We need a coil former for ETD49 ferrite cores, the bare bobbin that transformer makers wind for switch-mode supplies of about 500 W. They wind it by machine, wrap the leads on its terminals, dip-solder them, fit the core and solder the finished part into a board. Plan on 200,000 a year. We're a thermoplastics moulder. Our mould bases take two slides at most, and we have nobody to load or fit terminals one by one.

The core is fixed. Its centre leg is 16.1 to 16.7 mm across, and its window is at least 36.1 across and 35.4 long. Its back is at most 49.8 by 16.7, and each half is 24.5 to 24.9 long. The ground faces must meet. A standard spring clip at each end pushes with up to 70 N. It is 0.4 strip, 53.5 inside its legs, with a window 8 high in each leg that hooks 16.4 from the core's joint. Boards are 1.6 thick with 1.6 holes on the 2.54 grid, and terminals should come through by 2 to 3.5. Keep it within 62 x 62 on the board and 46 above it.

Winders want at least 220 mm² of winding cross-section, at least 18 terminals and a clear sign of which corner is number 1. Leads get pulled with about 10 N in any direction, anywhere on the wrap. A terminal carries 3 A. The supply runs from 400 V DC, so leave at least 3.5 mm of air between bare neighbouring terminals. The wound part has to pass 3 kV between primary and secondary. It runs at up to 110 °C, and the plastic must be UL 94 V-0.

---

**What the core and the winder leave me**

The core fixes most of the inside, so the free choices are the attitude on the board, the terminals and how the clips hold. Three loads matter:
- The clips pull outward on the former with 70 N at each end, 35 N a side.
- A lead pulls on a terminal with 10 N in any direction.
- The wire presses the flanges apart.

**1. Lay the tube parallel to the board**

An upright tube gives a short path from winding to board. But two core halves stand at least 2 x 24.5 = 49 mm tall, already over the 46 limit. Lying down, the axis is 25 mm above the board and the flanges end 16.5 above the axis, which gives 41.5. Lying down also puts a terminal row at each end of the tube, so primary and secondary each get their own row.

**2. Spend the core's window on wire**

- The bore is 17.0 in the middle and widens to 17.3 near its mouths. The largest leg has 0.15 all round at the tightest place.
- The tube is 19.1 outside, which leaves a wall of 0.92 to 1.05. A low collar thickens each end where the tube joins its flange.
- The flanges are 35.7 across, 0.2 a side inside the core window. Their outer faces are 35.1 apart against 35.4, so the core halves touch before they reach the bare former.
- The winding width is 32.8. Thicker flanges would take width from the wire, so they stay about 1 mm thick. Top plates, ribs and the terminal rails prop them from behind.
- A notch 10 wide at the top of each flange lets out flying leads. Beside it, the flange still reaches a radius of 17.2.

**3. Twenty pins at 5.08, in two rows**

The 2.54 grid offers few pitches:
- At 2.54, pins 1.0 thick have 1.54 of air between them, which is too little.
- At 7.62, even a 62 mm rail holds only eight, so 16 in all.
- At 5.08, ten fit in each row with 4.08 of air.

The rows are 40.64 apart. Each pin sits in its own tooth, and between the teeth are nine wire slots, about 2.2 wide at the roof and open toward the board. The slots also lengthen the surface path between pins to more than 10 mm. Tooth edges are rounded to R0.6 and slot roofs to R0.5, so that they don't cut enamel.

The rail face is 19 below the axis, just clear of the largest winding the core allows (radius 18.05). Four corner feet hold it 6 mm off the board, which is the room for the wraps.

**4. Press the pins in, and turn the barbs the right way**

Moulding over the pins would hold them best, but twenty pins would have to be loaded for every shot. Pressing in whole rows suits our labour. Plain wire would press in too, but has no shoulder to push on.

So the pin is flat: 1.0 thick, with a post 1.0 wide that narrows to 0.8 below the feet, and a shank 1.48 wide. The step between them is the pressing shoulder.

- The hole is blind, 5 deep, and 1.02 across the pin's thickness. It is 1.5 wide to a depth of 3.2, then 1.2 wide.
- Two pairs of barbs, 1.6 and 1.3 across, bite 0.05 a side, each into its own step. The second pair therefore gets fresh plastic.
- The barbs press along the tooth, where there is about 3 mm of plastic toward the winding and 1.3 behind. The walls beside the flats are only about 0.87, so the pin slips between them.
- The hole's floor stops the pin when the transformer is pushed into a board. It also leaves about 5.3 of solid plastic below the core pocket.

**5. A pin that stands a pull at the wrap's far end**

A 10 N pull at the wrap's far end, 6 mm from the tooth, gives 60 N·mm. The post is 1.0 square there, with a section modulus of 1.0³/6 = 0.167 mm³, so the stress is 360 MPa in a pull square to a side and 509 MPa in a diagonal one. Copper of about 250 MPa yield would bend. Hard phosphor bronze strip yields at about 550 MPa, and ours must be ordered with at least that on its certificate. Strip 0.8 thick would start to yield beyond 5.9 of the 6 mm across its thin way, and beyond 4.6 in the worst diagonal pull.

A post 1.0 square would have only 0.09 all round in a 1.6 hole. Narrowed to 0.8 below the feet, its diagonal is 1.28, which leaves 0.16.

**6. Let the core carry the clip, and the posts hold it**

A plate above and a shelf below form the pocket for each core back. It is at least 17.4 high, with 50.3 between the side posts. The posts end 24.2 from the middle, short of the shortest core half at 24.5, so the clip bears on ferrite.

Each post has a catch 7.5 high and 0.65 proud, with a ramp of about 17° toward the open end and a square face toward the winding, 16.4 from the middle, where the clip hooks. The posts are 53.2 over their outsides, so a centred clip rests the whole 0.4 of its strip on each catch, and still 0.35 on the worse one if it is pushed fully to one side.

The post bends between plate and shelf. Taken as hinged, that is 35 x 17.4/4 = 152 N·mm on about 12 mm³, or 13 MPa. The tube sees 70 N on 53 mm², or 1.3 MPa.

**7. Mark pin 1 with a rib**

Two ribs on each top plate prop the flange beside its notch. Three run out 5.1 from the flange. The fourth runs 8.5 and marks the corner of pin 1, so it needs no printing. The plates also have a shallow edge relief, and one has a low bead.

**8. Resin**

Glass-filled PBT in a V-0 grade is rated for about 130 °C in long service. Nylon would also mould, but takes up moisture and moves the pin pitch. Phenolic stands a solder bath better, but it's a thermoset and we run thermoplastics.

**Making**

- **Former:** injection moulded. The halves part at the tube's axis and step down to the widest line of the rails. A slide from each end draws the bore, pocket, core windows and outsides of the posts. Pin holes and wire slots lie along the main pull. Most long walls have about 0.5° of draft; the pin holes are straight.
- **Gate:** one, at the end of one rail, so that the melt runs along the tube from end to end. I expect it to join in the posts at the other end.
- **Pin:** stamped flat from strip with point, shoulders and barbs in one outline, then tinned so that the cut edges solder too.
- **Bought in:** no catalogue parts, as the pins are made to our own drawing. Core, clips and wire are the customer's.

**Assembly**

1. Mould the former, trim the gate and gauge the bore.
2. Lay it in a nest with the rails up.
3. Press in each row by the shoulders until the pins reach the hole floors.
4. Check pitch, projection and grip, then pack in trays. A bare pin bends at about 65 N·mm / 10.5 mm = 6.2 N at its tip, if pushed diagonally.

**Check against the brief**

| Target | Verdict |
|---|---|
| Core fits, halves meet | Met on the bare former: 0.15 round the leg, 0.3 spare in window length. Not shown when wound: the wire may spread each flange by 0.15 at most, to be worked out from the winding tension; beyond that, the flanges must be thicker toward the wire, as the core leaves no room for ribs behind them there |
| Winding section 220 mm² | Met: 32.8 x 7.7, less 3.5 for the collars, is about 249 |
| 62 x 62, 46 high | Met: 54.5 x 56.2, 41.5 high; a full coil bulges in the notch to about 42.2 |
| 18 terminals, 3.5 air | Met: 20, with 4.08 |
| Through the board by 2 to 3.5 | Met: 4.5 below the feet, less 1.6, is 2.9 |
| 10 N sideways on the wrap | Met by calculation, provided that the strip's certificate confirms a yield of at least 550 MPa and no post measures under 0.98, as only 8% is spare: the wrap's far end gives 60 x 1.41/0.167 = 509 MPa in the worst diagonal pull, where the stresses of both ways add at a corner; the tooth sees no more than about 25 MPa, against roughly 120 for the resin when cold |
| 10 N pull-out | To be tested after a solder dip; I estimate 47 N of friction when new |
| 3 A | Met: 3/0.8 = 3.75 A/mm² makes about 12 mW in a pin, which warms it by less than 2 K |
| Clips, 70 N an end | Not shown for life: 13 MPa in the posts, and 13 MPa under a catch at least overlap, have to be held against the grade's creep strength at 110 °C; weld lines to be tested. If either falls short, a resin with more creep strength is needed, as core and clip leave hardly any room for thicker posts or a deeper overlap |
| 3 kV | To be tested on a wound part; the bare pins of the two rows have 39.6 between them |
| 110 °C, V-0 | Met with a resin grade listed V-0 at 0.8 thick, as the walls are about 0.9 |
| Corner 1 visible | Met: long rib |
| Two slides, no single fitting | Met, provided that a feeder loads each row of pins into the press |
| 200,000 a year | Not shown: cycle times of mould and press are to be worked out, for 4 million pins a year |

Weak spots that stay open:
- The end far from the gate is packed through the thin tube and may sink, so its pin pitch is gauged on the first shots; if it is out, the mould must be corrected there.
- Leads in the outer slots pass about 3 mm from the core and need sleeving; whether the winders will fit it is still to be asked.
- Snapping off 0.3 wire takes about 18 N, which bends a pin if done diagonally more than 3.6 mm from the tooth. Such leads should be cut, if the winders agree; otherwise the posts need a larger section.

design.py (build123d, millimetres) builds the pieces and their assembly, and ends with product, the parts list, where each made piece names the folder of its shop programs. Its other words: bodies: what moves as one, the first standing still; joins: how the copies of a body hold; order: each copy with the way it comes from, and how far; part_of: the larger machine; carries: the load of its use; yearly: how many are made in a year; spec: the ratings, loads, sizes and flows of such a product; tools: tool points with their payload.

FILE: design.py
"""ETD49 horizontal coil former: one moulding and twenty barbed solder pins, pressed in."""
from math import atan, degrees, radians, tan

from build123d import *


DRAFT = 0.5
LEAN = tan(radians(DRAFT))
EDGE_R = 0.3

# Spool. The former's origin is the middle of the tube, which lies along y.
BORE_D, BORE_MOUTH_D = 17.0, 17.3  # takes the centre leg of an ETD49 core (IEC 63093-6)
TUBE_D = 19.1
COLLAR_D, COLLAR_L = 20.6, 2.3
FLANGE_D, OVER_FLANGES = 35.7, 35.1  # inside the ETD49 window of 36.1 x 35.4
WINDING_W = 32.8
FLANGE_TOP = 16.5
NOTCH_W = 10.0
INNER_Y, BACK_Y = WINDING_W / 2, OVER_FLANGES / 2

# Top plates
LENGTH = 56.2
END_Y = LENGTH / 2
PLATE_W, PLATE_TOP, PLATE_T, PLATE_R = 54.0, 11.0, 2.5, 1.5  # thickness before the pocket is cut
RELIEF_W, RELIEF_DEEP = 33.4, 0.5
RIB_T, RIB_L, INDEX_RIB_L = 1.2, 6.2, 9.6  # the long rib marks the corner of pin 1
BEAD_L, BEAD_W, BEAD_H = 16.4, 0.8, 0.8

# Core pockets, for an ETD49 back of 49.8 x 16.7, and catches for its spring clips
POCKET_W, POCKET_H, POCKET_R = 50.5, 17.6, 0.5
CLIP_SPAN, CLIP_PLAY = 53.5, 0.3  # inside the clip's legs
OVER_POSTS = CLIP_SPAN - CLIP_PLAY
POST_L = 7.8  # ends short of the core's back, so that the clip presses on the core
CATCH_H, CATCH_LAND, CATCH_L = 7.5, 0.8, 3.0
LEAD_L, CLIP_LEAD, CORE_LEAD, BORE_LEAD = 1.0, 0.5, 0.3, 0.5  # lead-ins: their length, and their depths a side

# Pin rails
WIDTH = 54.5
SHELF_Z, SHELF_R = -11.0, 0.8
RAIL_Z = -19.0
WALL_T = 2.0
WEB_T, SILL_L = 2.6, 1.5
SILL = 0.9  # the outermost wire slot is shallower by so much
ROOF_R = 0.5
TOOTH_W, TOOTH_R = 2.9, 0.6
NOSE_W, NOSE_L = 1.7, 1.6
HEEL_Y = 21.0  # centre of a tooth's round back
GUSSET_T, GUSSET_L, GUSSET_H = 1.2, 6.0, 6.5
FOOT_H, FOOT_L, FOOT_STEP = 6.0, 4.6, 0.15

# Pins, on the 2.54 (0.1 inch) board grid, for board holes of 1.6
PINS, PITCH, ROW_GAP = 10, 5.08, 40.64
PIN_T, TIP_L = 1.0, 0.8
PIN_W, BOARD_W, TIP_W = 1.0, 0.8, 0.4  # along the tube, the way that the leads pull: at the wrap, in the board, at the point
PIN_OUT = 4.5  # below the feet
SLIP, HOLE_LEAD = 0.02, 0.15  # the tinned shank slips in and only the barbs press, so that no tooth splits
SEATS = [(1.5, 3.2), (1.2, 5.0)]  # width and depth of the hole's steps: each barb has a fresh wall to bite
SHANK_L = 1.8  # fills the first step and takes the side load
BARB_L, BARB_H, BITE = 0.8, 0.2, 0.05  # each crest bites so deep into its wall
FREE_L, HOLE_DEEP = PIN_OUT + FOOT_H, SEATS[-1][1]
PIN_L = FREE_L + HOLE_DEEP
PIN_X = [(i - (PINS - 1) / 2) * PITCH for i in range(PINS)]
PIN_Y = ROW_GAP / 2
AXIS_Z = FREE_L - RAIL_Z

DEPTH = END_Y - INNER_Y
PLATE_Z = PLATE_TOP - PLATE_T
SHOULDER_Z = -PLATE_Z - SHELF_R  # the rails are widest here, and the mould parts here
OUTWARD = (Align.CENTER, Align.MIN)


def gusset(thick, length, height):
    """A drafted triangular rib on z = 0: full height at y = 0, running out toward +y."""
    with BuildPart() as rib:
        with BuildSketch():
            Rectangle(thick, 4 * length)
        extrude(amount=height, taper=DRAFT)
        with BuildSketch(Plane.YZ):
            Polygon((0, 0), (length, 0), (0, height), align=None)
        extrude(amount=thick, both=True, mode=Mode.INTERSECT)
    return rib.part


def tooth():
    """One tooth of the rail with its pin hole: round behind, with a bevelled and rounded nose toward the winding."""
    half, root_z = TOOTH_W / 2, SHELF_Z + 2 * TOOTH_R
    nose_y = INNER_Y - root_z * LEAN
    end = Plane((0, PIN_Y, RAIL_Z))
    with BuildPart() as part:
        with BuildSketch(Plane.XY.offset(root_z)):
            with BuildLine():
                Polyline((-half, HEEL_Y), (-half, nose_y), (NOSE_W - half, nose_y), (half, nose_y + NOSE_L), (half, HEEL_Y))
                CenterArc((0, HEEL_Y), half, 0, 180)
            make_face()
        extrude(amount=RAIL_Z - root_z)
        draft(part.faces().filter_by(Plane.XY, reverse=True), -Plane.XY.offset(root_z), DRAFT)
        bottom, upright, _ = part.edges().group_by(Axis.Z)
        fillet(bottom + upright.sort_by(Axis.Y)[:3], TOOTH_R)
        # A gusset props the tooth against the pull of its lead
        with Locations(Location((0, HEEL_Y, SHELF_Z), (0, 180, 0))):
            add(gusset(GUSSET_T, GUSSET_L, GUSSET_H))
        # Blind stepped pin hole with a flared mouth
        for width, deep in SEATS:
            with BuildSketch(end):
                Rectangle(PIN_T + SLIP, width)
            extrude(amount=deep, mode=Mode.SUBTRACT)
        chamfer(part.faces().sort_by(Axis.Z)[0].inner_wires()[0].edges(), HOLE_LEAD)
    return part.part


def half_rail():
    """The right half of the far pin rail: shelf, end wall and foot."""
    wall_x = WIDTH / 2 - WALL_T
    with BuildPart() as rail:
        with BuildSketch(Plane.XZ.offset(-END_Y)) as section:
            Polygon((0, -PLATE_Z), (0, SHELF_Z), (wall_x, SHELF_Z), (wall_x + (SHELF_Z - RAIL_Z) * LEAN, RAIL_Z),
                    (WIDTH / 2 + (PLATE_Z + RAIL_Z) * LEAN, RAIL_Z), (WIDTH / 2, -PLATE_Z), align=None)
            lower, upper = section.vertices().sort_by(Axis.X)[-2:]
            fillet(upper, SHELF_R)
            fillet(lower, TOOTH_R)
        extrude(amount=DEPTH)
        # Web between the last tooth and the end wall
        with BuildSketch(Plane.YZ.offset(PIN_X[-1] - TOOTH_R)):
            Polygon((INNER_Y, SHELF_Z), (INNER_Y, RAIL_Z), (INNER_Y + WEB_T, RAIL_Z),
                    (INNER_Y + WEB_T + (SHELF_Z - RAIL_Z) * LEAN, SHELF_Z), align=None)
        extrude(amount=wall_x + WALL_T / 2 - PIN_X[-1])
        # Sill of the outermost slot
        with BuildSketch(Plane.YZ.offset(PIN_X[-1] - TOOTH_R)) as sill:
            with Locations((INNER_Y, SHELF_Z)):
                Rectangle(SILL_L, SILL, align=(Align.MIN, Align.MAX))
            fillet(sill.vertices().group_by(Axis.Y)[0].sort_by(Axis.X)[-1], ROOF_R)
        extrude(amount=-PITCH)
        # Foot
        with BuildSketch(-Plane(((WIDTH - WALL_T) / 2, END_Y - FOOT_L / 2, RAIL_Z + TOOTH_R))):
            Rectangle(WALL_T - 2 * FOOT_STEP, FOOT_L - 2 * FOOT_STEP)
        extrude(amount=FOOT_H + TOOTH_R, taper=DRAFT)
        fillet(rail.edges().group_by(Axis.Z)[0], EDGE_R)
    return rail.part


def half_spool():
    """The far flange from the shelf upward, its back drafted above the top plate, and half of the tube."""
    step_y, root_y = INNER_Y - COLLAR_L, INNER_Y + FLANGE_TOP * LEAN
    with BuildPart() as spool:
        with BuildSketch(Plane.YZ):
            Polygon((INNER_Y - SHOULDER_Z * LEAN, SHOULDER_Z), (BACK_Y, SHOULDER_Z), (BACK_Y, PLATE_TOP),
                    (BACK_Y - (FLANGE_TOP - PLATE_TOP) * LEAN, FLANGE_TOP), (root_y, FLANGE_TOP), (INNER_Y, 0), align=None)
        extrude(amount=FLANGE_D, both=True)
        Cylinder(FLANGE_D / 2, LENGTH, rotation=(90, 0, 0), mode=Mode.INTERSECT)
        # Tube, with its collar blended into the flange
        with BuildSketch() as tube:
            Polygon((0, 0), (TUBE_D / 2, 0), (TUBE_D / 2, step_y), (COLLAR_D / 2, step_y), (COLLAR_D / 2, root_y),
                    (PLATE_TOP - EDGE_R, root_y), (PLATE_TOP - EDGE_R, BACK_Y), (0, BACK_Y), align=None)
            corners = tube.vertices().group_by(Axis.Y)
            fillet([*corners[1], corners[2].sort_by(Axis.X)[0]], EDGE_R)
        revolve(axis=Axis.Y)
        # The bore widens from the middle to the lead-in at its mouth
        with BuildSketch():
            Polygon((0, 0), (BORE_D / 2, 0), (BORE_MOUTH_D / 2, BACK_Y - LEAD_L),
                    (BORE_MOUTH_D / 2 + BORE_LEAD, BACK_Y), (0, BACK_Y), align=None)
        revolve(axis=Axis.Y, mode=Mode.SUBTRACT)
    return spool.part


def post():
    """The far right post: its end is chamfered inside for the core and outside for the clip."""
    inner, outer, end_y = POCKET_W / 2 - DEPTH * LEAN, OVER_POSTS / 2, INNER_Y + POST_L
    taper = (POST_L - LEAD_L) * LEAN
    with BuildPart() as part:
        with BuildSketch():
            Polygon((inner, INNER_Y), (outer, INNER_Y), (outer - taper, end_y - LEAD_L), (outer - taper - CLIP_LEAD, end_y),
                    (inner + taper + CORE_LEAD, end_y), (inner + taper, end_y - LEAD_L), align=None)
        extrude(amount=-SHOULDER_Z, both=True)
        # Clip catch: a ramp toward the open end, a square face toward the winding
        with BuildSketch():
            Polygon((outer - taper, INNER_Y), (WIDTH / 2, INNER_Y), (WIDTH / 2, INNER_Y + CATCH_LAND),
                    (outer - CATCH_L * LEAN, INNER_Y + CATCH_L), align=None)
        extrude(amount=CATCH_H / 2, both=True)
    return part.part


def end_frame():
    """The far end: pin rail with its teeth, top plate, and posts with their catches."""
    mouth = Plane.XZ.offset(-END_Y)
    with BuildPart() as frame:
        add(half_rail())
        mirror(about=Plane.YZ)
        # Top plate
        with BuildSketch(Plane.XY.offset(PLATE_Z)) as plate:
            with Locations((0, INNER_Y)):
                Rectangle(PLATE_W, DEPTH, align=OUTWARD)
            fillet(plate.vertices().group_by(Axis.Y)[-1], PLATE_R)
            with Locations((0, END_Y)):
                Trapezoid(RELIEF_W, RELIEF_DEEP, 45, rotation=180, align=OUTWARD, mode=Mode.SUBTRACT)
        extrude(amount=PLATE_T)
        # Pocket between plate and shelf, flared at its mouth
        with BuildSketch(mouth):
            Rectangle(2 * WIDTH, POCKET_H)
        extrude(amount=END_Y, taper=DRAFT, mode=Mode.SUBTRACT)
        with BuildSketch(mouth):
            Rectangle(2 * WIDTH, POCKET_H + 2 * CORE_LEAD)
        extrude(amount=2 * LEAD_L, taper=degrees(atan(CORE_LEAD / LEAD_L)), mode=Mode.SUBTRACT)
        # Posts, blended into plate and shelf in the corners of the core's passage
        add(post())
        mirror(post(), about=Plane.YZ)
        inside = frame.edges().filter_by(lambda edge: abs(abs(edge.center().X) - POCKET_W / 2) < CORE_LEAD)
        fillet(inside.filter_by_position(Axis.Z, SHOULDER_Z, PLATE_TOP).group_by(Axis.Y)[1], POCKET_R)
        # The face toward the winding is drafted both ways from the axis, the rail's outer face downward
        with BuildSketch(Plane.YZ) as trim:
            Polygon((0, 0), (0, -AXIS_Z), (PIN_Y, RAIL_Z), (INNER_Y - RAIL_Z * LEAN, RAIL_Z), (INNER_Y, 0),
                    (INNER_Y + AXIS_Z * LEAN, AXIS_Z), align=None)
            fillet(trim.vertices().group_by(Axis.Y)[1].sort_by(Axis.X)[0], TOOTH_R)
            Polygon((END_Y, SHELF_Z), (END_Y - (SHELF_Z - RAIL_Z) * LEAN, RAIL_Z), (END_Y, RAIL_Z), align=None)
        extrude(amount=WIDTH, both=True, mode=Mode.SUBTRACT)
        # The roofs of the wire slots are rounded where the leads turn into them
        roofs = frame.edges().filter_by(Axis.X).filter_by_position(Axis.Y, INNER_Y, INNER_Y + ROOF_R)
        fillet(roofs.filter_by_position(Axis.Z, SHELF_Z - 2 * SILL, SHOULDER_Z), ROOF_R)
        # Teeth, their noses bevelled away from the middle
        right = tooth()
        left = mirror(right, Plane.YZ, mode=Mode.PRIVATE)
        add([Pos(x, 0) * (right if x > 0 else left) for x in PIN_X])
    return frame.part


def make_former():
    rib_h = FLANGE_TOP - PLATE_TOP
    rib_x = (NOTCH_W + RIB_T) / 2 - rib_h * LEAN
    rib_y = BACK_Y - rib_h * LEAN
    with BuildPart() as former:
        add(end_frame())
        add(half_spool())
        # Lead-out notch; its edges, the flange's rim and the plate's edge are rounded toward the winding
        with BuildSketch(-Plane.XY.offset(FLANGE_TOP)):
            Rectangle(NOTCH_W, LENGTH)
        extrude(amount=rib_h, taper=DRAFT, mode=Mode.SUBTRACT)
        rim = former.edges().filter_by_position(Axis.Y, INNER_Y, INNER_Y + EDGE_R)
        fillet(rim.filter_by(lambda edge: edge.center().Z > PLATE_TOP - EDGE_R), EDGE_R)
        mirror(about=Plane.XZ)
        # A rib at each side of the notches
        for side, end, length in ((-1, -1, INDEX_RIB_L), (1, -1, RIB_L), (-1, 1, RIB_L), (1, 1, RIB_L)):
            with Locations(Location((side * rib_x, end * rib_y, PLATE_TOP), 90 - 90 * end)):
                add(gusset(RIB_T, length + INNER_Y - rib_y, rib_h))
        # Bead on the near plate's edge
        with BuildSketch(Plane.XZ.offset(END_Y - RELIEF_DEEP)):
            with Locations((0, PLATE_TOP)):
                SlotOverall(BEAD_L, 2 * BEAD_H)
        extrude(amount=-BEAD_W)
    return former.part


def pin_edge():
    """One edge of the pin as (half width, height): point, post, shoulder to press on, shank and two barbs."""
    shank = (SEATS[0][0] - SLIP) / 2
    edge = [(TIP_W / 2, 0), (BOARD_W / 2, TIP_L), (BOARD_W / 2, PIN_OUT), (PIN_W / 2, PIN_OUT),
            (PIN_W / 2, FREE_L), (shank, FREE_L), (shank, FREE_L + SHANK_L)]
    for width, deep in SEATS:
        crest, top = width / 2 + BITE, FREE_L + deep
        edge += [(crest - BARB_H, top - BARB_L), (crest, top - BARB_L), (crest - BARB_H, top)]
    return edge


def make_pin():
    """Flat solder pin; its barbs ramp in and stand square against pulling out."""
    with BuildPart() as pin:
        with BuildSketch(Plane.YZ):
            Polygon((0, 0), *pin_edge(), (0, PIN_L), align=None)
            mirror(about=Plane.YZ)
        extrude(amount=PIN_T / 2, both=True)
    return pin.part


if __name__ == "__main__":
    former, pin = make_former(), make_pin()
    assembly = Compound(children=[
        Location((0, 0, AXIS_Z)) * former,  # Former-1
        *[Location((x, y, 0)) * pin for y in (-PIN_Y, PIN_Y) for x in PIN_X],  # Pin
    ])

CLIP_NEWTONS, LEAD_NEWTONS = 70, 10
WRAP_Z = PIN_OUT + FOOT_H / 2
PIN_NAMES = [f"Pin-{n + 1}" for n in range(2 * PINS)]
product = {
    "name": "ETD49 horizontal coil former, 20 pins",
    "yearly": 200000,
    "part_of": "switch-mode transformer",
    "pieces": {
        "Former": {"folder": "former", "material": "PBT-GF30 V0", "finish": "black plastic"},
        "Pin": {"folder": "pin", "material": "phosphor bronze", "finish": "tin"},  # hard-rolled CuSn6 strip
    },
    "bodies": {"bobbin": ["Former-1", *PIN_NAMES]},
    "joins": [[name, "Former-1", "press"] for name in PIN_NAMES],
    "carries": [{"on": ["Former-1"], "newtons": 2}],  # core pair and windings, which the customer fits
    "order": [{"put": ["Former-1"]}, {"put": PIN_NAMES, "from": [0, 0, -1], "travel": PIN_L}],
    # The bare former has no ratings: these are of a transformer wound on it, with the amps of one pin
    # The loads are the two clips, a thumb that seats it on the board, and a lead pulled along a pin and across one, at mid-wrap.
    "spec": {
        "mates": [["Former-1", "ETD bobbin 49"]],
        "size": [WIDTH, LENGTH, AXIS_Z + FLANGE_TOP], "grams": 24,  # bare, over the pins' tips; resin of 1.65 g/cm3
        "volts": 400, "amps": 3, "hz": 100000, "watts_lost": 5, "cooling": "AN", "ip": 0,
        "swap": {"pull": [0, 0, 1], "grip": "Former-1", "release": "unsolder", "live": False, "tools": True},
        "loads": [
            *[{"on": "Former-1", "newtons": CLIP_NEWTONS / 2, "way": [0, end, 0], "at": [x, end * INNER_Y, AXIS_Z]}
              for x in (-WIDTH / 2, WIDTH / 2) for end in (-1, 1)],
            {"on": "Former-1", "newtons": 100, "way": [0, 0, -1], "at": [0, PIN_Y, AXIS_Z + PLATE_TOP]},
            {"on": "Pin-1", "newtons": LEAD_NEWTONS, "way": [0, 0, -1]},
            {"on": "Pin-2", "newtons": LEAD_NEWTONS, "way": [0, -1, 0], "at": [PIN_X[1], -PIN_Y, WRAP_Z]},
            {"on": "Pin-3", "newtons": LEAD_NEWTONS, "way": [1, 0, 0], "at": [PIN_X[2], -PIN_Y, WRAP_Z]},
        ],
    },
}
